We build handling machines for panel-processing plants and sell them through integrators, who install and service them. They ask for a six-axis robot arm on a pedestal, with a vacuum gripper, to unstack wooden panels and feed saws and edge banders.

1. Volume: 800 a year.
2. Carry 88 kg, tool included, with its centre of mass up to 200 mm in front of the tool face. Reach 2,236 mm from the swivel axis to the wrist centre.
3. Pick from above at 1.5 m from the swivel axis, from panel faces 150 to 1,500 mm above the floor. Set panels down flat or on edge, in any direction round the robot.
4. Make half a turn, fully loaded at full reach, in 2 s.
5. Return to a taught point within ±0.1 mm.
6. Grip panels of up to 25 kg by one face. Short panels of up to 10 kg may cover only half the gripper.
7. Tool face to ISO 9409-1-80-6-M8.
8. Anchor to a concrete floor within 800 mm square. Robot, pedestal and gripper together under 1,000 kg, for a one-tonne hoist.
9. Connect to our existing controller cabinet: 400 V for servomotors, 24 V, one size 24 B power connector, one size 16 B signal connector and a five-pin M12 for the tool. Compressed air comes at 6 bar in an 8 mm tube.
10. Work in fine wood dust and splashes: IP54.
11. No axis may drop when power fails. The three main axes need mechanical stops beyond their controlled range.
12. An integrator must be able to change any motor on site, restore an axis's zero without measuring equipment, and change any backup battery from outside.
13. We cast, machine and weld metal. We have no gear grinder, and hardening is sent out.

**Design reasoning**

**1. What the load asks of each joint**

The load weighs 88 × 9.81 = 863 N. Fully stretched, its centre is 870 + 1,047 + 175 + 200 = 2,292 mm from the shoulder axis, which gives 1,980 N m. The links add about 2,260 N m by estimated masses. Going out from the swivel, the axes are S, L (shoulder), U (elbow), R (roll), B (bend) and T (flange).

| Axis | Needed, N m | Rated / peak, N m |
|---|---|---|
| S | 3,300 to accelerate for the 2 s half turn | 2,550 / 6,370 |
| L | 4,240 held | 4,730 / 11,800 |
| U | 1,730 held | 1,960 / 4,900 |
| R | 324 held, wrist bent square | 560 / 1,400 |
| B | 863 × 0.375 = 324 held | 412 / 1,030 |
| T | about 120 held, from gripper and panel | 245 / 610 |

**2. Link lengths and shoulder height**

The shoulder stands 320 mm ahead of the swivel axis, the lower arm is 870 mm long, and the forearm runs 1,020 mm from a point 235 mm above the elbow. Reach is 320 + 870 + √(1,020² + 235²) = 2,236.7 mm.

The gripper's face lies 388 mm from the wrist centre. For the given stacks the wrist therefore works between 540 and 1,890 mm above the floor. A 640 mm pedestal puts the shoulder at 1,180 mm, close to the middle.

**3. Motors at the joints, no linkage and no balancer**

A parallel linkage would move motor and reducer U down to the turret. Together they weigh 19 + 27 = 46 kg and load L by 46 × 9.81 × 0.87 = 393 N m. By the estimated masses L carries that within its rating, so a rod, its pivots and a smaller elbow range aren't justified. On the same condition, a balancer isn't needed either.

The lower arm sits on one side. A fork would need a second bearing at each joint, yet reducer L's bearing allows 11,000 N m of tilt, well above the 6,370 N m that drive S can give.

**4. Three wrist motors on the elbow housing**

Two 7.5 kg motors at the wrist would sit about 0.95 m further out, add 15 × 9.81 × 0.95 = 140 N m to L and take motor wires across up to two more joints. Instead, motors R, B and T sit on the back of the elbow housing. B drives through a tube and T through a shaft inside it, then through bevel gears. The price is coupling: motor B must follow R, and motor T must follow R and B.

**5. Cycloidal reducers that are also the joints**

Every axis ends in a bought two-stage cycloidal reducer whose main bearing carries the next link, at B with the help of a ball bearing opposite. S and R are hollow and driven by spur pairs from motors beside the axis.

The S pair has 0.08 mm of backlash at a radius of 112.5 mm. Divided by 35 and taken out to 2,411 mm, that is 0.05 mm at the tool face.

Without a gear grinder, the spur gears are finish-hobbed in 42CrMo4 bought tempered to 30 HRC. The bevel gears are bought hardened.

**6. Iron below the elbow, aluminium above**

- The base is cast iron; turret and lower arm are ductile iron. The lower arm is a box with 8 mm walls. Taken as a rectangle of 235 × 140 mm, it sees about 25 MPa at 9,000 N m.
- Elbow, forearm and wrist housings are A356, because their weight loads L and U. The forearm tube is 128 mm outside and 108 mm inside; at R's bearing limit of 2,450 N m it sees 24 MPa.
- At 800 a year, sand casting suits these shapes. It asks for 1.5° draft on most faces, 3 mm of stock on most machined faces and core holes, two of which on the lower arm get covers.
- Pedestal, brackets and flat covers are cut from plate and tube. The pedestal top is faced after welding, since welding warps it.

**7. A full turn and still a stop**

A fixed lug and block on S would each take up part of the circle. Here a lug under the turret tips a loose steel dog from one cheek of a pocket to the other, which leaves 360° plus overrun. The dog bears the drive's peak torque: 28 kN at its tip, 112 mm above the cheek, bends its 66 × 25 mm section at about 170 MPa, half the yield of S355. In a crash at full speed it bends and is replaced; whether it stops the arm before the lug slips over it has to be worked out.

L and U have cast dogs with polyurethane buffers, which meet cast horns 2° beyond the range. They are sized for an estimated 1,900 J and 660 J.

**8. Cables through the swivel**

A loop round the base at 300 mm radius would have to pay out π × 0.3 = 0.94 m for each half turn. The harness instead rises through reducer S and twists over 480 mm: 180° / 0.48 m = 375° a metre. A 250 mm tower on the turret provides about half of that length. Outside, the harness bows past the shoulder, climbs the lower arm under a guard and ends at the elbow. A conduit takes air and tool signals on to the gripper.

**9. Gripping panels that don't cover the pads**

Two foam mats have 24 cells of 44 × 36 mm. At 0.6 bar they hold 24 × 1,570 mm² × 0.06 = 2,260 N. Each cell draws through its own 0.7 mm orifice, so an uncovered pad leaks about 40 l/min against the ejector's 190 at free flow. One common chamber would lose its vacuum as soon as a panel left part of it open.

The beam lies 340 mm to one side of the tool axis.

**Making**

- Cast, with T6 treatment for the aluminium: base, turret, lower arm, elbow, forearm, wrist housings.
- Turned: gears, shafts, cartridges, tool flange; bearing seats and press fits ground.
- Cut from plate: pedestal plates, brackets, flat covers, gripper plates.
- Bought: reducers, servomotors with brakes and absolute encoders, bearings, seals, buffers, connectors, ejector.

**Assembly and service**

1. Weld and face the pedestal; anchor it.
2. With the turret upside down, fit reducer S, base and cable tube. Turn it over and bolt it down.
3. Add motor S, reducer and motor L, and the lower arm.
4. Build the elbow with its reducers and four motors on the bench; hang it, then add the forearm.
5. Build the wrist with its long shafts; slide these into the elbow's splines.
6. Lay the harness with S at zero, close clamps and covers, and mount the gripper.

Each motor leaves with its gear or coupling through its own mounting hole, once the arm is propped. Each joint has three reamed holes for a zero gauge, two in one link and one in the next. The gauge, not in the model yet, is a steel plate with one round and two diamond pins of 6 mm, set to that axis's holes; the six gauges make up a kit for the integrator. On two pins the plate could swing, and 0.02 mm of play in holes 8.5 mm deep would let L stray by 2 × 0.02 / 8.5 = 0.0047 rad, or 10 mm at the tool face. The third pin cuts that to about 0.7 mm. S keeps more, since its base hole lies 56 mm deeper than the turret's two: tilted pins leave 56 × 0.02 / 8.5 = 0.13 mm at a radius of 266 mm, or 1.2 mm at the tool face.

**Check against the brief**

1. 800 a year: processes chosen for it; not costed.
2. Reach: met, 2,236 mm. Load: not shown yet; L holds at 90% of its rating and U at 88%, but the drawn pieces are heavier than estimated (see 8), so both must be summed again from them.
3. Picking heights and all directions: met, the wrist stays within √(1.18² + 0.71²) = 1.38 m of the shoulder, of 1.92 m, and S turns ±180°. Setting down on edge: to be tested, since T can't turn once B passes +60°.
4. Half turn: about 1.55 s worked out from estimated masses, and 2 s with a panel, for its grip (see 6); to be tested.
5. ±0.1 mm: to be tested.
6. Panels: with friction of 0.5, the grip is 1.6 times what a 25 kg panel asks in the 2 s half turn at full reach. Harder acceleration eats into that. Wooden panels ask for a factor of 2, and a thrown one can injure someone, so with a panel the controller holds S to 125° a second, not 170°, takes at least 0.56 s to reach it and as long to stop, and slows the other axes so that combined moves keep the factor too. With S alone, the half turn then still takes 180 / 125 + 0.56 = 2 s, the panel sees at most 16 m/s², and the factor is 2,260 / (25 × (9.81 + 16 / 0.5)) = 2.2. On half the gripper a 10 kg panel has 2.7, if the ejector keeps 0.6 bar against the leak; its flow at that vacuum must be checked. To be tested.
7. Tool face: met, six M8 on 80 mm.
8. Floor: met, 710 mm square; the pull on the anchors is still to be calculated. Mass: 630 + 185 + 12 = 827 kg estimated; the drawn pieces add up to nearer 900 kg. To be weighed.
9. Cabinet and air connections: met in size, with 24 B, 16 B, five-pin M12 and 8 mm tube. The cabinet's pin layout must be asked for.
10. IP54: seals, gaskets and sealant are in place; to be tested. The gripper sucks dust in, and its vacuum hoses lack filters so far; these must be added.
11. Brakes on all six axes, holding to be tested; stops on S, L and U met in layout, crash energy to be tested.
12. Motor change and outside battery: met. Zero by gauge: open, only its holes are there. Points that need better than the gauge's 0.7 mm, or 1.2 mm for S, must be taught again after a motor change. The gauges themselves are still to be drawn.
13. No ground teeth: met.

**Trade-offs and open points**

- The harness twist is about the limit for 5 mm cable. This stays open: the cable makers must confirm 375° a metre, or the tower must grow.
- The conduit allows T its whole turn only while B is between −90° and +60°. Beyond that the controller must bar T from turning. The buyer has yet to confirm that the existing one can do this and set the caps below.
- L's full peak at full stretch would overload the bearing of S, which allows 12,740 N m. The controller must cap L at 9,000 N m there.
- R's bearing is near its limit in a full-torque swing at full reach: about 2,300 of 2,450 N m. Recalculated with the heavier drawn pieces it may go over, and S then needs a cap there too. With the arm drawn in, the same torque swings the load harder and would exceed the limit, so there the controller must cap S.
- Some long or awkward edges must be deburred by hand.

design.py (build123d, millimetres) builds the pieces and their assembly, and ends with product, the parts list, where each made piece names the folder of its shop programs. Its other words: bodies: what moves as one, the first standing still; joins: how the copies of a body hold; joints: a tree, each at 0 in the pose drawn; stops: copies that meet at the end of a range; couples: gears, screws, belts and cables; followers: pushed along until they touch; order: each copy with the way it comes from, and how far; show: about six seconds of the product at work; stands: false if it is held, hung or bolted down; mounted: what a wall, door or bench holds; pushed: stays until it is moved on; yearly: how many are made in a year; spec: the ratings, loads, sizes and flows of such a product; drives: what moves each axis; tools: tool points with their payload; harnesses: wires and cables with their ends, holds and runs, cut to length. Part 1 of 4:

FILE: design.py
"""Six-axis handling robot, 88 kg payload and 2,236 mm reach, on its pedestal, with a vacuum gripper for panels."""

import math
from bisect import bisect
from collections import defaultdict, namedtuple
from functools import cache
from itertools import accumulate

from build123d import *


X, Y, Z = Vector(1, 0, 0), Vector(0, 1, 0), Vector(0, 0, 1)

# ---------------------------------------------------------------- axes

SHOULDER_OUT, SHOULDER_UP = 320, 540
LOWER_ARM, ELBOW_UP, FOREARM, WRIST_LENGTH = 870, 235, 1020, 175
PAYLOAD = 88  # kg
POSE = {"S": -100, "L": 65, "U": -50, "R": 0, "B": 25, "T": -13}  # from an upright lower arm and a level forearm
TRAVEL = {"S": (-180, 180), "L": (-90, 155), "U": (-80, 90), "R": (-360, 360), "B": (-125, 125), "T": (-360, 360)}

# ---------------------------------------------------------------- standards

PITCH = {3: 0.5, 4: 0.7, 5: 0.8, 6: 1, 8: 1.25, 10: 1.5, 12: 1.75, 16: 2, 20: 2.5}
CLEAR = {3: 3.4, 4: 4.5, 5: 5.5, 6: 6.6, 8: 9, 10: 11, 12: 13.5, 16: 17.5, 20: 22}  # ISO 273, medium
HEAD = {3: 5.5, 4: 7, 5: 8.5, 6: 10, 8: 13, 10: 16, 12: 18, 16: 24, 20: 30}  # ISO 4762
SOCKET = {3: 2.5, 4: 3, 5: 4, 6: 5, 8: 6, 10: 8, 12: 10, 16: 14, 20: 17}
STOCK = 3  # on cast faces that are machined
CAST_DRAFT = 1.5
LEAD_IN = 0.5
EDGE_BREAK = 0.35  # on the machined edges that a hand meets; small cut pieces are tumbled
SLIP = 0.04  # by which a small spigot is under its bore
TIGHT = 0.012  # by which a bearing's journal is over size (m5) and its seat under size (M6); ground in steel, fine-bored in aluminium
FLOAT = 0.03  # by which the seat of an outer ring that slides is over size (G6)
PILOT = 5  # how deep a reducer's carrier sits in its link

Key = namedtuple("Key", "wide high long sunk")  # DIN 6885 A; on the hollow 25 shaft the low form of part 3
KEY_5, KEY_6, KEY_6_LONG, KEY_8, KEY_10 = Key(5, 5, 18, 3), Key(6, 6, 28, 3.5), Key(6, 6, 32, 3.5), Key(8, 5, 25, 3.1), Key(10, 8, 32, 5)
KEY_TIGHT = 0.02  # seat and keyway are both P9, as the drives reverse
SHIM, SHIM_OUTSIDE = 0.5, {13: 19, 20: 28, 25: 35}  # DIN 988, picked by thickness behind each bevel gear to set its backlash
CORD, GROOVE_DEEP, GROOVE_WIDE = 2, 1.55, 2.7  # O-rings, ISO 3601
STRETCH, RAMP_ANGLE, RAMP_LONG = 0.02, 20, 2.5  # a ring on a spigot is stretched, and enters its bore over a ramp
DATUM = (6, 9.5)  # each axis has two reamed holes in one link and one in the other; at its zero a three-pin gauge enters them, and can't swing

# ---------------------------------------------------------------- drives

# Two-stage cycloidal reducers; z runs toward the output from the case's mounting face; screws are (count, size, length)
# torque is the rated one, and moment the tilting moment that the main bearings allow, both in N m
Reducer = namedtuple("Reducer", "flange spigot carrier back thick front input bore case_screws carrier_screws circle dowel ratio torque moment kg")
REDUCER = {
    "S": Reducer(386, 340, 292, 40, 30, 62, 90, 74, (16, 12, 50), (12, 16, 55), 235, 12, 35, 2550, 12740, 69),
    "L": Reducer(328, 284, 240, 55, 35, 82, 52, 53, (16, 12, 55), (12, 16, 55), 190, 12, 159, 4900, 11000, 57),
    "U": Reducer(264, 224, 188, 42, 25, 62, 52, 53, (16, 10, 45), (12, 12, 45), 146, 8, 135, 1960, 4000, 27),
    "R": Reducer(250, 200, 172, 28, 18, 40, 66, 54, (16, 8, 35), (12, 8, 35), 154, 6, 36.75, 980, 2450, 19.5),
    "B": Reducer(160, 136, 112, 24, 16, 38, 25, 9, (12, 6, 30), (9, 8, 30), 90, 6, 31, 412, 1660, 6.3),
    "T": Reducer(134, 112, 90, 20, 12, 32, 16, 9, (12, 5, 25), (12, 6, 16), 64, 4, 63, 245, 780, 3.8),
}
DOWEL = {4: 8, 6: 16, 8: 20, 12: 30}  # ISO 2338, diameter: length
DIAMOND_PIN = {4: "Diamond pin 4", 6: "Diamond pin 6", 8: "Diamond pin 8", 12: "Diamond pin"}  # a pilot centres each carrier, and the pin only clocks it

# AC servomotors for 400 V and 4,000 rpm, with brake and absolute encoder; z runs along the shaft from the flange's face
Motor = namedtuple("Motor", "side corner pilot circle screw thick body cap shaft reach key end_screw rating kg")
MOTOR = {
    "Swivel": Motor(180, 228, 114.3, 200, (12, 30), 16, 185, 112, 35, 55, KEY_10, 8, "4.4 kW, 28 N m", 23.5),
    "Shoulder": Motor(180, 228, 114.3, 200, (12, 30), 16, 210, 112, 35, 55, KEY_10, 8, "5.5 kW, 35 N m", 27.5),
    "Elbow": Motor(180, 228, 114.3, 200, (12, 35), 16, 135, 112, 35, 55, KEY_10, 8, "2.9 kW, 18.6 N m", 19),
    "Wrist": Motor(110, 147, 95, 130, (8, 25), 13, 130, 84, 19, 60, KEY_6_LONG, 6, "1.3 kW, 6.4 N m", 7.5),
}
MOTOR_PILOT, MOTOR_SHOULDER, MOTOR_BEARING, MOTOR_CAP, SOCKET_APART, SOCKET_OUT = 4, 6, 8, 42, 17, 14
BRAKE_RELIEF = 1  # round and over the rear bearing
SOCKETS_TURNED = {"Swivel": -45}  # so that its plugs pass the cable tower

# Spur and bevel pairs, (module, pinion's teeth, wheel's teeth)
SPUR_S, SPUR_R, SPUR_B, SPUR_T = (2.5, 26, 90), (2, 33, 93), (2, 45, 81), (2, 41, 41)
BEVEL_B, MITRE = (2.5, 20, 30), (2, 20, 20)
BACKLASH = 0.04  # by which each tooth is thinned

# Sliding involute splines of 20 degrees and full depth, (module, teeth)
SPLINE_B, SPLINE_T = (1, 29), (0.8, 17)

# Hard stops of L and U: a cast dog with a polyurethane buffer on each flank meets a cast horn past each end of the range
# Squeezed to half their length, the buffers take the loaded arm's 1,900 and 660 J. reach: degrees from the dog's middle to a strike plate
Buffer = namedtuple("Buffer", "d long plate stud radius reach")
BUFFER, OVERRUN = {"L": Buffer(70, 60, 6, 12, 203, 26), "U": Buffer(50, 40, 4, 10, 160, 23)}, 2

# Cable clamps to DIN 3015-1, groups 4 and 3, each a little under its bundle; x runs along the cable; grip: the height under the screw heads
Clamp = namedtuple("Clamp", "bore wide apart high grip")
CLAMP, CLAMP_LONG = {"Trunk": Clamp(30, 59, 40, 42, 34), "Arm": Clamp(23, 50, 33, 36, 29), "Conduit": Clamp(21.3, 50, 33, 36, 29)}, 30

# ---------------------------------------------------------------- frames and outlines


def on(origin, way, x=None):
    """A frame at origin whose z points along way."""
    return Plane(origin, x_dir=x or (Y if abs(way.X) > 0.9 else X), z_dir=way).location


def up(z):
    return Pos(0, 0, z)


def down(z):
    """A frame at height z that looks the other way."""
    return Pos(0, 0, z) * Rot(180, 0, 0)


def circle_of(place, d, count, start=0):
    return [place * Rot(0, 0, start + 360 * k / count) * Pos(d / 2, 0, 0) for k in range(count)]


def spots(place, points):
    return [place * Pos(*p) for p in points]


def corners(x, y):
    return [(x, y), (-x, y), (-x, -y), (x, -y)]


def polar(r, degrees):
    return r * math.cos(math.radians(degrees)), r * math.sin(math.radians(degrees))


def swung(x, y, degrees):
    return tuple(Vector(x, y).rotate(Axis.Z, degrees))[:2]


def slant(long, degrees):
    return long * math.tan(math.radians(degrees))


def centres(pair):
    return pair[0] * (pair[1] + pair[2]) / 2


def outline(points):
    """A face through (x, y) or (x, y, radius of that corner)."""
    turn = sum(a[0] * b[1] - a[1] * b[0] for a, b in zip(points, points[1:] + points[:1]))
    with BuildSketch(mode=Mode.PRIVATE) as face:
        Polygon(*[p[:2] for p in points[:: 1 if turn > 0 else -1]], align=None)
        for x, y, radius in (p for p in points if len(p) == 3):
            fillet(face.vertices().sort_by_distance((x, y, 0))[0], radius)
    return face.sketch


def oblong(x0, x1, y0, y1, radius):
    return outline([(x0, y0, radius), (x1, y0, radius), (x1, y1, radius), (x0, y1, radius)])


def pear(r0, r1, apart):
    """Two circles on the x axis and their tangents."""
    angle = math.degrees(math.acos((r0 - r1) / apart))
    (x0, y0), (x1, y1) = polar(r0, angle), polar(r1, angle)
    with BuildSketch(mode=Mode.PRIVATE) as face:
        with BuildLine():
            ThreePointArc((x0, y0), (-r0, 0), (x0, -y0))
            Line((x0, -y0), (apart + x1, -y1))
            ThreePointArc((apart + x1, -y1), (apart + r1, 0), (apart + x1, y1))
            Line((apart + x1, y1), (x0, y0))
        make_face()
    return face.sketch


def sector(r0, r1, start, stop):
    with BuildSketch(mode=Mode.PRIVATE) as face:
        Polygon((0, 0), polar(2 * r1, start), polar(2 * r1, stop), align=None)
        Circle(r1, mode=Mode.INTERSECT)
        Circle(r0, mode=Mode.SUBTRACT)
        fillet(face.vertices(), 3)
    return face.sketch


def revolved(points, place=Pos()):
    """The solid of an outline of (radius, z) about the z of place."""
    with BuildPart(mode=Mode.PRIVATE) as solid:
        revolve(Plane.XZ * outline(points), Axis.Z)
    return place * solid.solid()


def rod(d, z0, z1, place=Pos()):
    return place * Solid.make_cylinder(d / 2, z1 - z0, Plane.XY.offset(z0))


def prism(face, z0, z1, place=Pos()):
    return place * Solid.extrude(up(z0) * face.face(), Z * (z1 - z0))


def drafted(face, below, above, place=Pos(), draft=CAST_DRAFT):
    """A face on the parting, drawn out to both sides with draft."""
    with BuildPart(mode=Mode.PRIVATE) as solid:
        if above:
            extrude(face, above, taper=draft)
        if below:
            add(Solid.extrude_taper(face.face(), Z * below, draft).mirror(Plane.XY))
    return place * solid.solid()


def folded(path, thick, wide):
    """A strip bent at right angles along its middle line, with an inside radius of 1.5 thicknesses; its width lies along z."""
    ways = [(Vector(b) - Vector(a)).normalized() for a, b in zip(path, path[1:])]
    sides = []
    for side in (1, -1):
        lefts = [Z.cross(w) * (side * thick / 2) for w in ways]
        points = [tuple(Vector(path[0]) + lefts[0])[:2]]
        for k in range(1, len(ways)):
            inside = ways[k - 1].cross(ways[k]).Z * side > 0
            points.append((*tuple(Vector(path[k]) + lefts[k - 1] + lefts[k])[:2], thick * (1.5 if inside else 2.5)))
        sides.append(points + [tuple(Vector(path[-1]) + lefts[-1])[:2]])
    return prism(outline(sides[0] + sides[1][::-1]), -wide / 2, wide / 2)


# ---------------------------------------------------------------- sculpted bodies


def section(x, y0, y1, z0, z1, above, below, slope):
    """The outline across x, widest at z = 0; above and below say how full each half is: 2 an ellipse, 6 nearly square."""
    y, half, edges = (y0 + y1) / 2, (y1 - y0) / 2, []
    for high, power in ((z1, above), (z0, below)):
        lean = min(slope * abs(high), 0.6 * half)
        turns = [k * math.pi / 400 for k in range(401)]
        rise = [abs(math.sin(t)) ** (2 / power) if 0 < k < 400 else 0 for k, t in enumerate(turns)]
        fine = [Vector(x, y + (half - lean * r) * math.copysign(abs(math.cos(t)) ** (2 / power), math.cos(t)), high * r) for t, r in zip(turns, rise)]
        run = [0, *accumulate((b - a).length for a, b in zip(fine, fine[1:]))]
        marks = [(bisect(run, s := run[-1] * k / 12) - 1, s) for k in range(1, 12)]
        points = [fine[0], *(fine[i] + (fine[i + 1] - fine[i]) * ((s - run[i]) / (run[i + 1] - run[i])) for i, s in marks), fine[-1]]
        ways = [Vector(0, -lean, way * high).normalized() * (run[-1] / 12) for way in (1, -1)]
        edges.append(Edge.make_spline(points, ways, parameters=list(range(13)), scale=False))
    return Wire(edges)


def barrel(row, radius):
    """Rows from the tip of a round end about z to the row at its axis."""
    x, y0, y1, z0, z1, *full = row
    shares = (0.12, 0.2, 0.3, 0.4, 0.5, 0.6, 0.7, 0.8, 0.87, 0.93, 0.97, 0.99)
    return [(x + radius * math.sqrt(1 - f * f), y0 * f, y1 * f, *(z * (1 - 1.3 * (1 - f) ** 4) for z in (z0, z1)), *full) for f in shares]


def even(rows):
    """Rows at even steps, on curves that pass through the given ones and never overshoot them."""
    steps = [math.hypot(b[0] - a[0], max(abs(v - u) for u, v in zip(a[1:5], b[1:5]))) for a, b in zip(rows, rows[1:])]
    rates = [[(v - u) / h for u, v in zip(a, b)] for a, b, h in zip(rows, rows[1:], steps)]
    slopes = [rates[0], *([2 * p * q / (p + q) if p * q > 0 else 0 for p, q in zip(a, b)] for a, b in zip(rates, rates[1:])), rates[-1]]
    out, count = [], min(max(round(sum(steps) / 15), 20), 40)
    for i in range(count):
        s, k = i * sum(steps) / (count - 1), 0
        while k < len(steps) - 1 and s > steps[k]:
            s, k = s - steps[k], k + 1
        t, h = s / steps[k], steps[k]
        out.append([(1 + 2 * t) * (1 - t) ** 2 * a + t * (1 - t) ** 2 * h * p + t * t * (3 - 2 * t) * b + t * t * (t - 1) * h * q for a, b, p, q in zip(rows[k], rows[k + 1], slopes[k], slopes[k + 1])])
    return out


def lofted(rows, place=Pos(), draft=CAST_DRAFT):
    """A smooth solid along x through rows (x, y0, y1, z0, z1, fullness above, fullness below), parted at z = 0."""
    return Solid.make_loft([place * section(*row, math.tan(math.radians(draft))) for row in even(rows)])


# ---------------------------------------------------------------- machined features
# Each stands on a frame whose origin lies on the finished face and whose z points out of the metal.

Facing = namedtuple("Facing", "place d open stock island", defaults=(0, STOCK, 0))  # open: the hole already there; island: a spigot left standing
Flat = namedtuple("Flat", "place long wide stock", defaults=(STOCK,))
Bore = namedtuple("Bore", "place d deep open fit ramp", defaults=(0, False, 0))  # ramp: the length of the lead-in for an O-ring
Drill = namedtuple("Drill", "place d deep")
Ream = namedtuple("Ream", "place d deep")
Tap = namedtuple("Tap", "place d deep pitch", defaults=(0,))
Groove = namedtuple("Groove", "place long wide deep")
FLAT_CORNER = 10


def chips(cut):
    """The solid that a feature takes away."""
    if isinstance(cut, Facing):
        r, over = cut.island / 2, cut.stock + 0.5
        inner = [(0, over + STOCK), (0, PILOT), (r - LEAD_IN, PILOT), (r, PILOT - LEAD_IN)] if r else [(0, over)]
        return revolved([(r, 0), (cut.d / 2, 0), (cut.d / 2, inner[0][1]), *inner], cut.place)
    if isinstance(cut, Flat):
        return prism(oblong(-cut.long / 2, cut.long / 2, -cut.wide / 2, cut.wide / 2, FLAT_CORNER), 0, cut.stock + 0.5, cut.place)
    if isinstance(cut, Groove):
        return prism(pear(cut.wide / 2, cut.wide / 2, cut.long - cut.wide), -cut.deep, 0.5, cut.place * Pos((cut.wide - cut.long) / 2, 0, 0))
    r = cut.d / 2
    if isinstance(cut, Tap):
        pitch = cut.pitch or PITCH[cut.d]
        core, floor = r - pitch / 2, -cut.deep - 2 * pitch
        return revolved([(0, 0), (r, 0), (r, -cut.deep), (core, -cut.deep), (core, floor), (0, floor - 0.36 * core)], cut.place)
    if isinstance(cut, Drill):
        return revolved([(0, 0), (r, 0), (r, -cut.deep), (0, -cut.deep - (0.6 if cut.d > 25 else 0.36) * r)], cut.place)
    if isinstance(cut, Ream):
        return revolved([(0, 0), (r + 0.3, 0), (r, -0.3), (r, -cut.deep), (0, -cut.deep - 0.36 * r)], cut.place)
    if cut.fit:
        wide, long = (slant(cut.ramp, RAMP_ANGLE), cut.ramp) if cut.ramp else (LEAD_IN, LEAD_IN)
        return revolved([(0, 0), (r + wide, 0), (r, -long), (r, -cut.deep), (0, -cut.deep)], cut.place)
    return rod(cut.d, -cut.deep, 0, cut.place)


def remove(*solids):
    for solid in solids:
        add(solid, mode=Mode.SUBTRACT, clean=False)


def machine(cuts):
    add([chips(cut) for cut in cuts], mode=Mode.SUBTRACT, clean=False)


def casting(skin, cores, cuts):
    with BuildPart() as piece:
        add(skin)
        remove(*cores)
        machine(cuts)
    return piece.part


def counterbored(places, size, thick, deep):
    return [cut for p in places for cut in (Drill(p, CLEAR[size], thick + 1), Bore(p, math.ceil(HEAD[size] + 1), deep))]


def grease_port(place, deep):
    return [Tap(place, 10, 10, 1), Drill(place, 9, deep)]  # M10 x 1, DIN 908


def spigot_for(bore):
    return bore - SLIP * (3 if bore > 160 else 2 if bore > 80 else 1)


def ring_for(bore):
    """The free bore of the O-ring on a spigot."""
    return round((bore - 2 * GROOVE_DEEP) * (1 - STRETCH))


def datum(at, way):
    """It begins 1 outside the point, which lies on an unmachined skin."""
    return Ream(on(at, way) * up(1), *DATUM)


def clamp_screws(kind, place):
    return spots(place, [(0, CLAMP[kind].apart / 2), (0, -CLAMP[kind].apart / 2)])


def clamp_taps(kind, place, deep):
    return [Tap(p, 6, deep) for p in clamp_screws(kind, place)]


def case_screws(axis, place):
    unit = REDUCER[axis]
    return circle_of(place, (unit.flange + unit.spigot) / 2, unit.case_screws[0], 180 / unit.case_screws[0])


def carrier_screws(axis, place):
    return circle_of(place, REDUCER[axis].circle, REDUCER[axis].carrier_screws[0])


def carrier_dowel(axis, place):
    unit = REDUCER[axis]
    return place * Rot(0, 0, 180 / unit.carrier_screws[0]) * Pos(unit.circle / 2, 0, unit.front)


def case_seat(axis, place, face, stock=STOCK):
    """Where a reducer's case is screwed on: face, spigot bore and bolt circle."""
    unit = REDUCER[axis]
    _, size, length = unit.case_screws
    cored = unit.spigot - 2 * STOCK
    return [Facing(place, face, cored, stock), Bore(place, unit.spigot, unit.back + 1, cored, True, RAMP_LONG),
            *[Tap(p, size, length - unit.thick + 2 * PITCH[size]) for p in case_screws(axis, place)]]


def carrier_seat(axis, place, thick, face, hole=0):
    """Where a link of that thickness is screwed to a reducer's carrier: pilot recess, bolt circle and dowel."""
    unit = REDUCER[axis]
    mouth = place * down(unit.front - PILOT)
    return [*([Facing(mouth, face, hole)] if face else []), Bore(mouth, unit.carrier, PILOT, hole, True),
            *[Drill(p, CLEAR[unit.carrier_screws[1]], thick + STOCK + 1) for p in carrier_screws(axis, place * down(unit.front))],
            Ream(carrier_dowel(axis, place) * down(0), unit.dowel, DOWEL[unit.dowel] / 2 + 1)]


def motor_seat(kind, place, deep, tapped, cored=0):
    motor = MOTOR[kind]
    return [Bore(place, motor.pilot, deep, cored, True), *[Tap(p, motor.screw[0], tapped) for p in circle_of(place, motor.circle, 4, 45)]]


def motor_bosses(kind, place, thick):
    """Metal of that thickness behind each motor screw, so that its hole ends short of the gear room."""
    return [revolved([(0, 0), (17, 0), (15, -thick, 3), (0, -thick)], p) for p in circle_of(place, MOTOR[kind].circle, 4, 45)]


def buffer_seats(axis, place):
    """place lies on the joint's axis, level with the buffers, with x toward the dog and z out of its link."""
    _, long, plate, _, radius, reach = BUFFER[axis]
    return [place * Rot(0, 0, side * reach) * Pos(radius, -side * (long + plate), 0) * Rot(side * (CAST_DRAFT - 90), 0, 0) for side in (1, -1)]


def buffer_taps(axis, place):
    return [Tap(p, BUFFER[axis].stud, BUFFER[axis].stud + 3) for p in buffer_seats(axis, place)]


def stop_dog(axis, place, below):
    d, long, plate, _, radius, reach = BUFFER[axis]
    back, half = long + plate - slant(below, CAST_DRAFT), d / 2 + 2
    foot = outline([(*swung(radius + x, -side * back, side * reach), 3) for x, side in corners(half, 1)])
    return drafted(foot, 0, below + d / 2, place * up(-below))


def stop_horns(axis, middle, r0, r1, long):
    """Two sectors, long degrees each, between which the dog and its buffers swing about the angle middle."""
    reach = (TRAVEL[axis][1] - TRAVEL[axis][0]) / 2 + OVERRUN + BUFFER[axis].reach
    return [sector(r0, r1, start, start + long) for start in (middle + reach, middle - reach - long)]


def keyseat(key, d, z):
    """In a shaft along z, on its +x side."""
    return Groove(on((d / 2, 0, z), X, Z), key.long, key.wide - KEY_TIGHT, key.sunk)


def keyway_top(key, d):
    return d / 2 + key.high - key.sunk + 0.3


def keyway(key, d, z0, z1):
    """In a hub along z, on its +x side."""
    wide = key.wide - KEY_TIGHT
    return Solid.make_box(keyway_top(key, d), wide, z1 - z0, Plane((0, -wide / 2, z0)))


def contour(steps, outside, lead=LEAD_IN):
    """(radius, z) along steps of (diameter, length), with a lead-in on each edge that stands out."""
    points, z, side = [], 0, 1 if outside else -1
    for k, (d, length) in enumerate(steps):
        ends = []
        for other in (k - 1, k + 1):
            rise = side * (d - steps[other][0]) / 2 if 0 <= other < len(steps) else 9
            ends.append(lead if d and rise > 3 else 0)
        points += [(d / 2 - side * ends[0], z)] + [(d / 2, z + ends[0])] * bool(ends[0])
        points += [(d / 2, z + length - ends[1])] * bool(ends[1]) + [(d / 2 - side * ends[1], z + length)]
        z += length
    return points


Turned = namedtuple("Turned", "outside inside mouth", defaults=(LEAD_IN,))  # steps of (diameter, length) from z = 0, and the chamfer on the bore


def length_of(steps):
    return sum(length for _, length in steps)


def turned(shape):
    return revolved(contour(shape.outside, True) + contour(shape.inside or [(0, length_of(shape.outside))], False, shape.mouth)[::-1])


def make_turned(shape, cuts=()):
    with BuildPart() as piece:
        add(turned(shape))
        if cuts:
            machine(cuts)
    return piece.part


def make_plate(face, thick, holes=(), cuts=()):
    """A flat piece on z = 0; holes are (diameter, points)."""
    with BuildPart() as piece:
        extrude(face, thick)
        for d, points in holes:
            with Locations(*points):
                Hole(d / 2)
        if cuts:
            machine(cuts)
    return piece.part


# ---------------------------------------------------------------- pedestal

PEDESTAL_HIGH, PEDESTAL_SIDE = 640, 550
TOP_SIDE, TOP_THICK, TOP_CORNER = 590, 27, 10  # faced from 30 plate after welding
TOP_CHAMFER = 1.5  # wider than the plasma cut strays
FOOT_SIDE, FOOT_THICK, FOOT_AT = 230, 20, 240
ANCHORS = [(80, 80), (80, -65), (-65, 80)]
POST_SIDE, POST_WALL, POST_CORNER = 40, 4, 8
WALL_THICK, WALL_SET_IN = 10, 8
WALL_HIGH = PEDESTAL_HIGH - TOP_THICK - FOOT_THICK
WINDOW, WINDOW_AT = (150, 85), (135, 177)
BASE_BOLTS = corners(228, 180) + corners(180, 228)
BASE_DOWELS = [(0, 240), (0, -240)]  # a round pin and a diamond pin
TOP_CUTS = [*[Tap(p, 20, TOP_THICK + 5) for p in spots(up(TOP_THICK), BASE_BOLTS)], *[Ream(p, 12, 15) for p in spots(up(TOP_THICK), BASE_DOWELS)]]


def square(side, radius):
    return oblong(-side / 2, side / 2, -side / 2, side / 2, radius)


def make_pedestal_foot():
    return make_plate(square(FOOT_SIDE, 8), FOOT_THICK, [(20, ANCHORS)])


def make_pedestal_post():
    with BuildPart() as post:
        extrude(square(POST_SIDE, POST_CORNER), WALL_HIGH)
        extrude(square(POST_SIDE - 2 * POST_WALL, POST_CORNER - POST_WALL), WALL_HIGH, mode=Mode.SUBTRACT)
    return post.part


def make_pedestal_wall():
    with BuildPart() as wall:
        with BuildSketch():
            Rectangle(PEDESTAL_SIDE - 2 * POST_SIDE, WALL_HIGH)
            with Locations(*corners(*WINDOW_AT)):
                RectangleRounded(*WINDOW, 6, mode=Mode.SUBTRACT)
        extrude(amount=WALL_THICK)
    return wall.part


def make_pedestal_top():
    with BuildPart() as top:
        extrude(square(TOP_SIDE, TOP_CORNER), TOP_THICK)
        chamfer(top.edges().filter_by(Plane.XY), TOP_CHAMFER)
        machine(TOP_CUTS)
    return top.part


# ---------------------------------------------------------------- base: z = 0 on its underside, +x its front

BASE_SIDE, BASE_FLANGE, BASE_HIGH, BASE_FLOOR = 520, 28, 255, (105, 135)
BASE_DRUM = [(0, -STOCK), (220, -STOCK), (213, BASE_HIGH, 4), (204, BASE_HIGH, 3), (201, 140, 10), (0, 140)]
BOX_BACK, BOX_HALF, BOX_HIGH, BOX_FLOOR = 460, 150, 185, 14
BOX_MOUTH = (122, 32, 160)  # half width, sill and lintel
NOSE_OUT, NOSE_HALF, NOSE_HIGH = 247, 102, 170
# Hard stop of S: a lug under the turret tips a dog in the nose from cheek to cheek, which leaves a full turn and the overrun.
DOG_PIVOT, DOG_THICK, DOG_PLAY, DOG_SWING = 66, 25, 0.75, 15
DOG_FOOT, DOG_SHOULDER, DOG_TIP = (30, -30), (33, 110), (18, 216)  # half width, and height over the pivot
STOP_BORE, STOP_SUNK, STOP_PLAY = 32, 36, 0.4  # the pin lies free in two drilled holes, shut in by the nose cover
DOG_HOLES = [Drill(up(DOG_THICK), STOP_BORE, DOG_THICK + 2)]
NOSE = on((NOSE_OUT - slant(DOG_PIVOT + STOCK, CAST_DRAFT), 0, DOG_PIVOT), X) * Rot(-CAST_DRAFT, 0, 0)  # on its face; x across, y up
DOG_FLOOR = NOSE * up(-DOG_THICK - 2 * DOG_PLAY)
NOSE_COVER, NOSE_COVER_THICK, NOSE_SCREWS = (-82, 82, -30, 94), 4, [(x, y) for x in (-70, 70) for y in (-18, 56)]
PANEL = on((-BOX_BACK, 0, 94), -X, -Y)  # x across, y up
PANEL_SCREWS = corners(133, 76) + [(0, 76), (0, -76)]
EARTH_SCREW = Pos(-120, 232, BASE_FLANGE)  # for the cell's earth lead, on a bare seat
BASE_CLAMP, HAND_HOLE = on((-310, 0, BOX_FLOOR), Z), Pos(-335, 0, BOX_HIGH + 2)  # the clamp is closed through the hand hole
CORE_HOLE, COVER_D, COVER_THICK, COVER_CIRCLE = 80, 124, 2, 104
S_ON_BASE = down(BASE_FLOOR[1] + REDUCER["S"].front)
TUBE_SEAT = 70
BASE_CUTS = [
    Flat(on((-100, 0, 0), -Z), 760, 560),
    *[Drill(p, CLEAR[20], BASE_FLANGE + 3) for p in spots(down(0), BASE_BOLTS)],
    *[Ream(p, 12, 17) for p in spots(down(0), BASE_DOWELS)],
    *clamp_taps("Trunk", BASE_CLAMP * down(-BOX_FLOOR), BOX_FLOOR + 2),
    Facing(down(BASE_FLOOR[0]), 276, TUBE_SEAT - 2 * STOCK),
    Bore(down(BASE_FLOOR[0]), TUBE_SEAT, 36, TUBE_SEAT - 2 * STOCK, True),
    *carrier_seat("S", S_ON_BASE, BASE_FLOOR[1] - BASE_FLOOR[0], 0, TUBE_SEAT - 2 * STOCK),
    *[Bore(p, 42, 2) for p in spots(up(BASE_FLANGE + 2), BASE_BOLTS)], Bore(EARTH_SCREW * up(2), 24, 2), Tap(EARTH_SCREW, 8, 18),
    Flat(PANEL, 330, 220),
    *[Tap(p, 6, 13) for p in spots(PANEL, PANEL_SCREWS)],
    Facing(HAND_HOLE, COVER_D + 16, CORE_HOLE), *[Tap(p, 5, 10) for p in circle_of(HAND_HOLE, COVER_CIRCLE, 4, 45)],
    *[cut for p in spots(up(BASE_FLANGE), corners(228, 228)) for cut in (Bore(p * up(2), 42, 2), Tap(p * down(-BASE_FLANGE), 16, BASE_FLANGE + 6))],  # for lifting eyes, DIN 580
]
BASE_HOLES = [Drill(DOG_FLOOR * up(STOCK), STOP_BORE, STOP_SUNK + STOCK), *[Tap(p, 6, 14) for p in spots(NOSE, NOSE_SCREWS)], datum((-214, 0, 235), -X)]


def dog_pocket():
    """A vee, open to the front and above, on whose cheeks the dog's shoulders lie."""
    (x0, y0), (x1, y1) = swung(DOG_FOOT[0] + 2, DOG_FOOT[1] - 2, -DOG_SWING), swung(*DOG_SHOULDER, -DOG_SWING)
    x2, y2 = 2 * x1 - x0, 2 * y1 - y0
    return prism(outline([(-x0, y0), (x0, y0), (x2, y2), (-x2, y2)]), 0, 2 * DOG_THICK, DOG_FLOOR)


@cache
def base_skin():
    with BuildPart() as skin:
        add(revolved(BASE_DRUM))
        for face, high, edge in ((square(BASE_SIDE, 30), BASE_FLANGE + 2, 4), (oblong(150, NOSE_OUT, -NOSE_HALF, NOSE_HALF, 18), NOSE_HIGH, 10),
                                 (oblong(-BOX_BACK - 60, -100, -BOX_HALF, BOX_HALF, 20), BOX_HIGH, 10)):
            block = drafted(face, 0, high + STOCK, up(-STOCK))
            block = block.fillet(edge, block.edges().group_by(Axis.Z)[-1]) - rod(414, 130, BASE_HIGH)
            add(block - dog_pocket() if high == NOSE_HIGH else block)
        add(revolved([(0, -4), (COVER_D / 2 + 6, -4), (COVER_D / 2 + 3, STOCK), (0, STOCK)], HAND_HOLE))
        split(bisect_by=Plane.YZ.offset(-BOX_BACK - STOCK))
    return skin.part


@cache
def base_cores():
    """The cable way under the floor and through the connector box"""
    half, sill, lintel = BOX_MOUTH
    roof = BASE_FLOOR[0] - STOCK
    way = [(-BOX_BACK - STOCK, sill), (-BOX_BACK + 20, sill), (-BOX_BACK + 40, BOX_FLOOR), (-120, BOX_FLOOR), (-120, roof - 4), (-215, roof - 4, 10), (-235, BOX_HIGH - 14, 10),
           (-BOX_BACK + 40, BOX_HIGH - 14), (-BOX_BACK + 20, lintel), (-BOX_BACK - 70, lintel), (-BOX_BACK - 70, -STOCK), (-BOX_BACK - STOCK, -STOCK)]
    with BuildPart() as core:
        add(revolved([(0, -40), (204, -40), (207, -STOCK), (204, roof + 18, 12), (162, roof + 18), (137, roof), (32, roof), (32, 140), (30, 175), (0, 175)]))
        add(prism(outline(way), -half, half, on((0, 0, 0), -Y)))
        add(prism(oblong(-BOX_BACK + 30, -120, 16 - BOX_HALF, BOX_HALF - 16, 12), BOX_FLOOR, roof - 4))
        add(prism(oblong(-BOX_BACK + 30, -240, 16 - BOX_HALF, BOX_HALF - 16, 12), BOX_FLOOR, BOX_HIGH - 14))
        add(revolved([(0, -20), (CORE_HOLE / 2, -20), (CORE_HOLE / 2, STOCK), (CORE_HOLE / 2 - 2, 40), (0, 40)], HAND_HOLE))
        remove(prism(oblong(165, 240, -36, 36, 12), -STOCK, BASE_FLOOR[1]))
    return [core.part]


def make_base():
    return casting(base_skin(), base_cores(), BASE_CUTS + BASE_HOLES)


def make_stop_dog():
    side = [(*DOG_FOOT, 28), DOG_SHOULDER, (*DOG_TIP, 6)]
    return make_plate(outline(side + [(-x, *rest) for x, *rest in side[::-1]]), DOG_THICK, cuts=DOG_HOLES)


def make_nose_cover():
    return make_plate(oblong(*NOSE_COVER, 8), NOSE_COVER_THICK, [(CLEAR[6], NOSE_SCREWS)])


# ---------------------------------------------------------------- turret: z = 0 on the base's underside, +x toward the shoulder

ARM_FACE = -115  # y of the two carriers that hold the lower arm
DISC_UNDER, DECK, DECK_PAD, GEAR_ROOF = 258, 304, 310, 286
UPRIGHT = on((0, 0, 0), Y, Z)  # rows of (z, x0, x1, y0, y1, fullness toward +y and -y)
TURRET_ROWS = [(262, -245, 250, -22, 248, 2, 4), (282, -258, 345, -28, 260, 2, 4), (310, -258, 405, -30, 266, 2, 4), (350, -250, 442, -30, 270, 2, 4),
               (410, -238, 466, -30, 276, 2.1, 4), (480, -218, 478, -30, 284, 2.1, 4), (550, -155, 476, -30, 286, 2.2, 4), (615, -55, 452, -30, 274, 2.4, 4),
               (655, 45, 420, -28, 240, 2.5, 4), (676, 135, 390, -24, 175, 2.5, 4), (684, 215, 360, -16, 100, 2.5, 4), (688, 280, 335, -8, 30, 2.5, 4)]
TURRET_ROOM = [(DECK, -247, 372, -18, 253, 2, 4), (350, -238, 427, -18, 258, 2, 4), (410, -226, 453, -18, 264, 2.1, 4), (478, -206, 466, -18, 272, 2.1, 4),
               (545, -144, 464, -18, 274, 2.2, 4), (607, -46, 442, -18, 263, 2.4, 4), (645, 52, 412, -16, 230, 2.5, 4), (664, 140, 384, -12, 168, 2.5, 4)]
SHOULDER = on((SHOULDER_OUT, 0, SHOULDER_UP), Y)
SHOULDER_BOSS = [(0, -36), (168, -36), (170, 0), (166, 30, 40), (143, 72, 60), (135, 130, 200), (131, 292, 8), (0, 292)]
L_MOTOR_FACE, POCKET = 55, (118, 121)
POCKET_TAIL = (130, 60, 190)  # its angle, width and reach from the shoulder axis
TURRET_RIB = [(300, 110), (450, 125, 20), (480, 215), (420, 300), (300, 300)]  # under the motor pocket
PINION_ROOM, MOTOR_CORE = 82, 108
MOTOR_WELL = (-300, 150, -130, 102)  # open behind the shroud
S_ON_TURRET = S_ON_BASE
L_ON_TURRET = on((SHOULDER_OUT, ARM_FACE + REDUCER["L"].front, SHOULDER_UP), -Y)
S_MOTOR = on((-centres(SPUR_S), 0, DECK_PAD), Z)
L_MOTOR = SHOULDER * up(L_MOTOR_FACE) * Rot(0, 0, POCKET_TAIL[0])
L_STOP = L_ON_TURRET * Rot(0, 0, -90 - sum(TRAVEL["L"]) / 2) * up(39)
S_LUG, S_LUG_FROM = [(-14, 246, 3), (14, 246, 3), (36, 292), (-36, 292)], 217  # its section, and the radius at which it begins
TURRET_LUG = on((85, -280, 280), -Y)
LUG_SCREWS = [(-25, 0), (25, 0)]
DECK_SCREWS = corners(20, 68)
DISC_CLAMP = on((52, -175, 299), Z, Y)
TURRET_PLUGS = [*spots(up(DECK_PAD), [(75, -60), (75, 60)]), on((SHOULDER_OUT, 29, SHOULDER_UP + 161), Z)]
TURRET_EYE = on((SHOULDER_OUT, -5, SHOULDER_UP + 167), Z)  # for a lifting eye
FLANK_PAD, FLANK_SCREWS = on((20, 265, 352), Y) * Rot(0, -10, 0), corners(42, 22)  # takes a transport bracket
TAG, TAG_SIZE, TAG_THICK = Pos(164, 252, 288) * Rot(0, 0, 75) * Rot(0, 20, 0) * on((0, 0, 0), X), (70, 32), 1
TURRET_CUTS = [
    *case_seat("S", S_ON_TURRET, 400),
    Bore(down(GEAR_ROOF), 90, 10, 68, True), Bore(down(GEAR_ROOF), 74, 28, 68),
    Flat(on((-72, 0, DECK_PAD), Z), 352, 200),
    *motor_seat("Swivel", S_MOTOR, 6, 17, PINION_ROOM),
    *[Tap(p, 8, 14) for p in spots(up(DECK_PAD), DECK_SCREWS)],
    Facing(DISC_CLAMP, 62, 0, 5), *clamp_taps("Arm", DISC_CLAMP, 13),
    Facing(TURRET_PLUGS[2], 22, 0, 9), *[cut for p, deep in zip(TURRET_PLUGS, (26, 26, 42)) for cut in grease_port(p, deep)],
    Bore(TURRET_EYE * up(4), 32, 4), Tap(TURRET_EYE, 12, 21),
    *case_seat("L", L_ON_TURRET, 338),
    Facing(L_MOTOR, 232, MOTOR_CORE), *motor_seat("Shoulder", L_MOTOR, 21, 17, MOTOR_CORE),
    Flat(TURRET_LUG, 110, 60), *[Tap(p, 8, 17) for p in spots(TURRET_LUG, LUG_SCREWS)],
]
TURRET_HOLES = [*buffer_taps("L", L_STOP), *[Tap(p, 10, 24) for p in spots(FLANK_PAD, FLANK_SCREWS)], datum((-270, 0, 272), -X), datum((-267, 40, 272), -X), datum((SHOULDER_OUT + 169, -18, SHOULDER_UP), X)]


def turret_bosses():
    below = -L_STOP.position.Y
    return [revolved(SHOULDER_BOSS, SHOULDER), stop_dog("L", L_STOP, below), drafted(sector(150, 248, -12, 12), 0, 33, L_STOP * up(-below)),
            drafted(oblong(-56, 56, -36, 36, 12), 0, 16, FLANK_PAD * up(-16), 14),
            prism(oblong(-240, 96, -92, 92, 12), DECK - 6, DECK_PAD + STOCK), prism(outline(TURRET_RIB), 140, 150, UPRIGHT)]


def turret_disc():
    skirt = S_ON_TURRET.position.Z - STOCK
    return revolved([(0, skirt), (196, skirt), (196, DISC_UNDER), (270, DISC_UNDER, 4), (270, 297, 14), (125, DECK), (0, DECK)])


def tag_pad():
    x, y = TAG_SIZE[0] / 2 + 3, TAG_SIZE[1] / 2 + 3
    return Solid.make_loft([TAG * oblong(-x, x, -y, y, 5).wire(), Pos(0, -50, 0) * TAG * oblong(-x - 4, x + 4, -y - 4, y + 4, 9).wire()], ruled=True)


def turret_lug():
    return prism(outline(S_LUG), -270, -S_LUG_FROM, on((0, 0, 0), X))


def turret_room():
    return [lofted(TURRET_ROOM, UPRIGHT), prism(oblong(*MOTOR_WELL, 30), DECK, 720)]


@cache
def turret_skin(hollow=False):
    with BuildPart() as skin:
        add(lofted(TURRET_ROWS, UPRIGHT))
        add(tag_pad())
        if hollow:
            remove(*turret_room())
        add([turret_disc(), *turret_bosses(), turret_lug() & rod(516, 0, DECK)])
        add(drafted(oblong(-48, 48, -19, 19, 8), 0, 63, TURRET_LUG * up(-60)))
    return skin.part


@cache
def turret_cores():
    angle, wide, reach = POCKET_TAIL
    skirt, s_bore, l_bore = S_ON_TURRET.position.Z - STOCK, REDUCER["S"].spigot / 2 - STOCK, REDUCER["L"].spigot / 2 - STOCK
    with BuildPart() as pocket:
        add(revolved([(0, L_MOTOR_FACE + STOCK), (POCKET[0], L_MOTOR_FACE + STOCK), (POCKET[1], 292), (POCKET[1] - 3, 340), (0, 340)], SHOULDER))
        add(prism(pear(wide / 2 + 14, wide / 2, reach - wide / 2), 170, 320, SHOULDER * Rot(0, 0, angle)))
    with BuildPart() as under:
        add(revolved([(0, 160), (258, 160), (258, GEAR_ROOF + 2, 8), (195, GEAR_ROOF + 2, 8), (195, skirt), (s_bore, skirt), (s_bore, GEAR_ROOF, 8),
                      (34, GEAR_ROOF), (34, DECK_PAD + STOCK), (0, DECK_PAD + STOCK)]))
        remove(turret_lug())
        add(rod(PINION_ROOM, -72, STOCK, S_MOTOR))
        remove(*motor_bosses("Swivel", S_MOTOR, 27))
    gear_room = revolved([(0, -80), (l_bore - 2, -80), (l_bore, -36), (l_bore, 23), (124, 23), (124, 35, 4), (MOTOR_CORE / 2, 35),
                          (MOTOR_CORE / 2, L_MOTOR_FACE + STOCK), (0, L_MOTOR_FACE + STOCK)], SHOULDER)
    return [pocket.part, under.part, gear_room - motor_bosses("Shoulder", L_MOTOR, 27)]


def make_turret():
    return casting(turret_skin(hollow=True), turret_cores(), TURRET_CUTS + TURRET_HOLES)


def make_rating_plate():
    return make_plate(oblong(-TAG_SIZE[0] / 2, TAG_SIZE[0] / 2, -TAG_SIZE[1] / 2, TAG_SIZE[1] / 2, 3), TAG_THICK)


# ---------------------------------------------------------------- lower arm: x from the shoulder axis to the elbow axis, +z its back

ARM_PARTING, ARM_WALL = -170, 8
ARM_PLANE = on((0, ARM_PARTING, 0), -Y)  # rows of (x, z0, z1, inward, outward, fullness outside and inside)
ARM_ROWS = [(0, -186, 186, -56, 98, 3.5, 5), (90, -178, 176, -56, 98, 3.5, 5), (200, -152, 156, -56, 95, 3.5, 5), (320, -114, 146, -56, 90, 3.5, 5), (450, -97, 138, -56, 84, 3.5, 5),
            (600, -103, 130, -56, 76, 3.5, 5), (760, -122, 128, -56, 66, 3.5, 5), (LOWER_ARM, -134, 134, -56, 60, 3.5, 5)]
HUB_THICK = {"L": 30, "U": 25}
HUB_RECESS, HUB_RIM, HUB_WALL = {"L": 316, "U": 212}, {"L": 90, "U": 72}, 17
ON_ARM = {axis: on((x, ARM_FACE + REDUCER[axis].front, 0), -Y) for axis, x in (("L", 0), ("U", LOWER_ARM))}
L_HORNS, L_HORN_HIGH = on((0, -150, 0), Y), 100
U_STOP = on((LOWER_ARM, ARM_FACE + 30, 0), Y, -X)
ARM_TAP = on((304, -113, 66), Y)  # for the user's cable clip
CORE_HOLES = [on((522, -121, 14), Y), on((450, -247, 14), -Y)]
ARM_CLAMPS = [on((x, -268, 0), -Y) for x in (300, 600)]
ARM_PLUGS = [ON_ARM[axis] * up(REDUCER[axis].front + HUB_THICK[axis]) for axis in "LU"]
LOWER_ARM_CUTS = [
    *[cut for axis in "LU" for cut in carrier_seat(axis, ON_ARM[axis], HUB_THICK[axis], REDUCER[axis].carrier + 50)],
    *[cut for axis, p in zip("LU", ARM_PLUGS) for cut in (Facing(p, REDUCER[axis].circle + 36), *grease_port(p, HUB_THICK[axis] + 1))],
    *[Bore(p * up(HUB_RIM[axis] + 34), HUB_RECESS[axis] + 46, 34, HUB_RECESS[axis]) for axis, p in zip("LU", ARM_PLUGS)],  # blunts the rims
    *[Facing(p, COVER_D + 6, CORE_HOLE, 10) for p in CORE_HOLES],
    *[Tap(q, 5, 10) for p in CORE_HOLES for q in circle_of(p, COVER_CIRCLE, 4, 45)],
    *[cut for p in ARM_CLAMPS for cut in (Flat(p, 60, 100), *clamp_taps("Arm", p, 9))],
]
ARM_EYES = [on((-ARM_ROWS[0][2], ARM_PARTING, 0), -X), on((LOWER_ARM + ARM_ROWS[-1][2], ARM_PARTING, 0), X)]  # for lifting eyes
LOWER_ARM_HOLES = [*buffer_taps("U", U_STOP), *[Tap(p, 12, 32) for p in ARM_EYES], Tap(ARM_TAP, 8, 13),
                   datum((0, ARM_PARTING, ARM_ROWS[0][1]), -Z), datum((ARM_ROWS[1][0], ARM_PARTING, ARM_ROWS[1][1]), -Z),
                   datum((LOWER_ARM, ARM_PARTING, ARM_ROWS[-1][2]), Z), datum((LOWER_ARM - 55, ARM_PARTING, 131), Z)]


def lower_arm_horns():
    return [drafted(horn, 0, L_HORN_HIGH, L_HORNS) for horn in stop_horns("L", 180, 174, 230, 22)]


@cache
def lower_arm_skin():
    first, last = ARM_ROWS[0], ARM_ROWS[-1]
    with BuildPart() as skin:
        add(lofted([*barrel(first, first[1]), *ARM_ROWS, *barrel(last, last[2])[::-1]], ARM_PLANE, 4))
        for axis in "LU":
            r = REDUCER[axis].carrier / 2 + 18
            add(revolved([(0, STOCK), (r, STOCK), (r + 10, -30), (0, -30)], ON_ARM[axis] * down(REDUCER[axis].front - PILOT)))
        add(stop_dog("U", U_STOP, 36))
        for horn in lower_arm_horns():
            add(horn)
        for p in ARM_CLAMPS:
            add(drafted(oblong(-20, 20, -36, 36, 8), 0, 30 + STOCK, p * up(-30), 5))
    return skin.part


@cache
def lower_arm_cores():
    rows = [(112, -173, 172, -56, 97, 3.5, 5), *ARM_ROWS[2:-1], (798, -125, 129, -56, 64, 3.5, 5)]
    with BuildPart() as core:
        add(lofted([(x, z0 + ARM_WALL, z1 - ARM_WALL, y0 + ARM_WALL, y1 - ARM_WALL, *full) for x, z0, z1, y0, y1, *full in rows], ARM_PLANE, 4))
        for axis, floor in zip("LU", ARM_PLUGS):
            r = HUB_RECESS[axis] / 2 + HUB_WALL
            remove(revolved([(0, -50), (r - 10, -50), (r + 22, 130), (0, 130)], floor))
        for p in CORE_HOLES:
            remove(revolved([(0, -15), (66, -15), (76, 10), (0, 10)], p))
            add(revolved([(0, -20), (CORE_HOLE / 2, -20), (CORE_HOLE / 2, 10), (CORE_HOLE / 2 - 2, 50), (0, 50)], p))
        remove(prism(oblong(110, 204, -48, 48, 16), -60, 0, U_STOP), prism(sector(160, 238, -32, 32), 10, 50, L_HORNS))
    return [core.part, *[revolved([(0, STOCK), (d / 2, STOCK, 6), (d / 2 + 5, 55), (d / 2 + 2, 150), (0, 150)], floor) for d, floor in zip(HUB_RECESS.values(), ARM_PLUGS)]]


def make_lower_arm():
    return casting(lower_arm_skin(), lower_arm_cores(), LOWER_ARM_CUTS + LOWER_ARM_HOLES)


def make_core_cover():
    with BuildPart() as cover:
        add(rod(COVER_D, 0, COVER_THICK))
        with PolarLocations(COVER_CIRCLE / 2, 4, 45):
            Hole(CLEAR[5] / 2)
    return cover.part


# ---------------------------------------------------------------- elbow: x along the forearm, from the point above the elbow axis

SIDEWAYS = on((0, 0, 0), -Y)  # outlines of (x, z)
AHEAD = on((0, 0, 0), X)  # outlines of (y, z)
ELBOW_AXIS = on((0, 0, -ELBOW_UP), Y)
ELBOW_DISC = [(0, -56), (152, -56), (155, 0), (150, 25, 18), (0, 25)]
ELBOW_DRUM = [(0, 120), (122, 120), (123, 165, 60), (136, 205, 40), (134, 258, 3), (122, 260), (0, 260)]
ELBOW_WEB = [(-352, 20, 85, -30, 20, 3, 4), (-320, 10, 128, -44, 52, 3, 4), (-270, 10, 178, -48, 78, 3, 4), (-220, 20, 214, -48, 92, 3, 4), (-160, 60, 240, -50, 100, 3, 4),
             (-110, 116, 252, -56, 102, 3, 4), (-50, 126, 250, -70, 100, 3, 4)]
WEB_POCKET = [(134, -144, 8), (222, -144, 12), (192, -222, 80), (159, -270, 8), (159, -205, 80)]
GEAR_BOX_SIDE = [(109, -126), (196, -126), (232, 60), (225, 122, 60), (196, 178, 12), (109, 178)]
GEAR_BOX_END = [(0, -124), (70, -105, 60), (123, -30, 80), (123, 178, 20), (0, 181), (-123, 178, 20), (-123, -30, 80), (-70, -105, 60)]
GEAR_ROOM, WRIST_MOTOR_FACE, U_MOTOR_FACE, MOTOR_SPREAD = (135, 187), 115, 22, 27
MOTOR_ANGLE = {"R": 90 - MOTOR_SPREAD, "B": 90 + MOTOR_SPREAD}  # round the forearm's axis, from +y
MOTOR_AT = {"R": polar(centres(SPUR_R), MOTOR_ANGLE["R"]), "B": polar(centres(SPUR_B), MOTOR_ANGLE["B"]), "T": (0, 0)}
WRIST_MOTOR = {axis: on((WRIST_MOTOR_FACE, *MOTOR_AT[axis]), -X, sockets) for axis, sockets in (("R", Y), ("B", Z), ("T", Y))}
U_MOTOR = ELBOW_AXIS * up(U_MOTOR_FACE) * Rot(0, 0, -90)
U_ON_ELBOW = on((0, ARM_FACE + REDUCER["U"].front, -ELBOW_UP), -Y)
R_ON_ELBOW = on((215, 0, 0), X)
U_HORNS, U_HORN_ROOT, U_HORN_HIGH = on((0, 0, -ELBOW_UP), -Y), 26, 106
ELBOW_TOP, ELBOW_SIDE, ELBOW_PAD = on((152, 0, 175), Z), on((160, -120, 50), -Y), on((170, 137, 62), Y)
TOP_SCREWS, SIDE_SCREWS = [(-18, 0), (18, 0)], [(-14, 0), (14, 0)]
ELBOW_PLUGS = [*spots(WRIST_MOTOR["T"], [(82, 20), (-82, 20)]), U_MOTOR * Pos(-99, 0, 0)]
GREASE_INLET = on((178, 112, -86), Y)  # of the gear room, with a nipple under a cap
WAVE_WASHER, WAVE_ROOM = (57, 64.5, 0.5, 4), 2  # bore, outside, sheet and free height; it preloads the bearings of wheel B
ELBOW_CUTS = [
    *case_seat("U", U_ON_ELBOW, 266),
    Flat(ELBOW_SIDE * Pos(-26, 0, 0), 118, 70, 12), *[Tap(p, 8, 14) for p in spots(ELBOW_SIDE, SIDE_SCREWS)],
    Facing(U_MOTOR, 232, MOTOR_CORE), *motor_seat("Elbow", U_MOTOR, 23, 22, MOTOR_CORE), *[Tap(p, 8, 12) for p in spots(ELBOW_PAD, corners(25, 35))],
    Facing(GREASE_INLET, 34), *grease_port(GREASE_INLET, 70),
    *case_seat("R", R_ON_ELBOW, 253), Bore(AHEAD * up(GEAR_ROOM[0]), 65 + FLOAT, 7 + WAVE_ROOM, 54, True), Bore(AHEAD * up(GEAR_ROOM[0]), 58, 24, 54),
    Flat(on((WRIST_MOTOR_FACE, 0, 66), -X), 270, 250, 6),
    *motor_seat("Wrist", WRIST_MOTOR["R"], 21, 14.5), *motor_seat("Wrist", WRIST_MOTOR["B"], 21, 14.5), *motor_seat("Wrist", WRIST_MOTOR["T"], 5, 14.5, 54),
    *[cut for p in ELBOW_PLUGS for cut in grease_port(p, 28)],
    Flat(ELBOW_TOP, 120, 270), *[Tap(p, 8, 14) for p in spots(ELBOW_TOP, TOP_SCREWS)],
    *[Tap(p, 12, 20) for p in spots(ELBOW_TOP, [(8, -102), (8, 102)])],  # for lifting eyes
]
ELBOW_DATUMS = [datum((-154, -28, -ELBOW_UP), -X), datum((242, -135, 0), -Y), datum((208, -136, 0), -Y)]


def elbow_horns():
    return [drafted(horn, 16, U_HORN_HIGH, U_HORNS) for horn in stop_horns("U", -90 - sum(TRAVEL["U"]) / 2, 136, 182, 28)]

@cache
def elbow_skin():
    with BuildPart() as skin:
        add(drafted(outline(GEAR_BOX_SIDE), 124, 124, SIDEWAYS, 1.3))
        add(prism(outline(GEAR_BOX_END), 100, 240, AHEAD), mode=Mode.INTERSECT)
        add(revolved(ELBOW_DRUM, AHEAD))
        add(drafted(oblong(-49, 49, -63, 63, 14), 0, 20, ELBOW_PAD * up(-20), 8))
        add(revolved([(0, -45), (19, -45), (15, STOCK), (0, STOCK)], GREASE_INLET))
        add(lofted(ELBOW_WEB, UPRIGHT))
        add(revolved(ELBOW_DISC, ELBOW_AXIS))
        add(elbow_horns())
        remove(revolved([(0, STOCK), (118, STOCK), (126, 110), (0, 110)], U_MOTOR))
    return skin.part


@cache
def elbow_cores():
    back, front = GEAR_ROOM
    bore, face = REDUCER["R"].spigot / 2 - STOCK, R_ON_ELBOW.position.X + STOCK
    with BuildPart() as core:
        add(revolved([(0, 70), (27, 70), (27, back), (101, back, 4), (101, 182), (bore, 188), (bore, face), (127, face), (128, 310), (0, 310)], AHEAD))
        for axis in "RB":
            add(revolved([(0, back), (51, back, 3), (51, 176, 3), (30, front + 2, 3), (0, front + 2)], AHEAD * Pos(*MOTOR_AT[axis])))
    pocket = prism(outline(WEB_POCKET), -58, 95, SIDEWAYS)
    u_bore = REDUCER["U"].spigot / 2 - STOCK
    gear_room = revolved([(0, -100), (u_bore - 2, -100), (u_bore, -56), (u_bore, 0, 3), (MOTOR_CORE / 2, 0), (MOTOR_CORE / 2, 60), (0, 60)], ELBOW_AXIS)
    roots = [horn & rod(400, U_HORN_ROOT, U_HORN_HIGH, U_HORNS) for horn in elbow_horns()]
    behind_horn = drafted(sector(150, 220, 125, 157), 18, U_HORN_ROOT, U_HORNS)
    return [core.part, gear_room - motor_bosses("Elbow", U_MOTOR, 30), pocket.fillet(5, pocket.edges().group_by(Axis.Y)[-1]) - roots, behind_horn]


def make_elbow():
    return casting(elbow_skin(), elbow_cores(), ELBOW_CUTS + ELBOW_DATUMS)


# ---------------------------------------------------------------- forearm: x as on the elbow

FOREARM_ROOT = R_ON_ELBOW.position.X + REDUCER["R"].front
FOREARM_END, ROOT_THICK, END_THICK = 770, 20, 16
WRIST_CIRCLE, WRIST_SPIGOT = 146, 110
FOREARM_OUTSIDE = [(0, 247), (93, 247), (93, 277.5), (66, 280), (64, 420, 500), (61, 735, 60), (63, 749), (83, 751.5), (83, 778), (0, 778)]
FOREARM_INSIDE = [(0, 190), (28, 190), (28, 272), (55, 300, 20), (54, 420), (51, 720, 30), (44, 750), (44, 835), (0, 835)]
WRIST_SCREWS = circle_of(AHEAD * down(FOREARM_END - END_THICK), WRIST_CIRCLE, 8, 22.5)
WRIST_DOWEL = on((FOREARM_END, WRIST_CIRCLE / 2, 0), X)
FOREARM_CUTS = [
    *carrier_seat("R", R_ON_ELBOW, ROOT_THICK, 196, 56),
    Facing(AHEAD * up(FOREARM_END), 176, 88, PILOT + STOCK, spigot_for(WRIST_SPIGOT)),
    *[Drill(p * down(-END_THICK), CLEAR[8], END_THICK + 1) for p in WRIST_SCREWS],
    Ream(WRIST_DOWEL, 6, 9), datum((266, -FOREARM_OUTSIDE[1][0], 0), -Y),
]
FOREARM_SEATS = [(FOREARM_ROOT + ROOT_THICK, 6, 68), (FOREARM_END - END_THICK - 6, 6, 65)]  # turned under the screw heads: from x, width, radius
FOREARM_FLANGES = [(FOREARM_ROOT - PILOT, FOREARM_ROOT + ROOT_THICK, FOREARM_OUTSIDE[1][0]), (FOREARM_END - END_THICK, FOREARM_END, FOREARM_OUTSIDE[-2][0])]  # from x, to x, radius
FOREARM_CHAMFER = 1  # on both edges of each flange


@cache
def forearm_skin():
    return revolved(FOREARM_OUTSIDE, AHEAD)


@cache
def forearm_cores():
    return [revolved(FOREARM_INSIDE, AHEAD)]


def make_forearm():
    with BuildPart() as forearm:
        add(casting(forearm_skin(), forearm_cores(), FOREARM_CUTS))
        for x, wide, r in FOREARM_SEATS:
            remove(revolved([(r, x), (100, x), (100, x + wide), (r, x + wide)], AHEAD))
        rims = [forearm.edges().filter_by(GeomType.CIRCLE).sort_by(lambda edge: edge.distance_to((x, r, 0)))[0] for *ends, r in FOREARM_FLANGES for x in ends]
        chamfer(rims, FOREARM_CHAMFER)
    return forearm.part


# ---------------------------------------------------------------- wrist base: the origin is the wrist centre

WRIST_BACK = FOREARM_END - FOREARM
WRIST_ROWS = [(WRIST_BACK - STOCK, -84, 84, -84, 84, 2.05, 2.05), (-190, -82, 82, -82, 82, 2.05, 2.05), (-162, -78, 77, -75, 75, 2.1, 2.1), (-138, -72, 64, -58, 58, 2.3, 2.3),
              (-116, -68, 48, -40, 40, 3, 3), (-96, -68, 41, -36, 36, 4, 4), (-25, -66, 37, -36, 36, 4, 4)]
BEND_AXIS = on((0, 0, 0), Y)
WRIST_BARREL = [(0, -73), (84, -73), (84, -41, 6), (50, -37, 4), (50, 43), (0, 43)]
B_ON_WRIST = on((0, -70, 0), -Y)
TUBE_CARTRIDGE_SEAT, SUPPORT_SEAT = on((-142, 0, 0), -X), BEND_AXIS * up(40)
TUBE_CARTRIDGE_CIRCLE, CARTRIDGE_CIRCLE, TUBE_CARTRIDGE_BORE, CARTRIDGE_BORE = 74, 64, 58, 46
WRIST_FACE = on((WRIST_BACK, 0, 0), -X)
WRIST_PLUGS = [on((0, 0, 48), Z)]
WRIST_BASE_CUTS = [
    *case_seat("B", B_ON_WRIST, 176),
    Facing(WRIST_FACE, 178, 104), Bore(WRIST_FACE, WRIST_SPIGOT, PILOT + 1, 104, True), *[Tap(p, 8, 22) for p in circle_of(WRIST_FACE, WRIST_CIRCLE, 8, 22.5)],
    Ream(WRIST_FACE * Pos(WRIST_CIRCLE / 2, 0, 0), 6, 8),
    Facing(TUBE_CARTRIDGE_SEAT, 92, 52), Bore(TUBE_CARTRIDGE_SEAT, TUBE_CARTRIDGE_BORE, 88, 52, True),
    *[Tap(p, 5, 12) for p in circle_of(TUBE_CARTRIDGE_SEAT, TUBE_CARTRIDGE_CIRCLE, 4, 45)],
    Facing(SUPPORT_SEAT, 106, 40), Bore(SUPPORT_SEAT, CARTRIDGE_BORE, 17, 40, True, 1.5), *[Tap(p, 5, 10.5) for p in circle_of(SUPPORT_SEAT, CARTRIDGE_CIRCLE, 4, 45)],
    Facing(WRIST_PLUGS[0], 18), *grease_port(WRIST_PLUGS[0], 12), datum((0, -58, 84), Z),
]


@cache
def wrist_base_skin():
    with BuildPart() as skin:
        add(lofted(WRIST_ROWS))
        add(revolved(WRIST_BARREL, BEND_AXIS))
    return skin.part
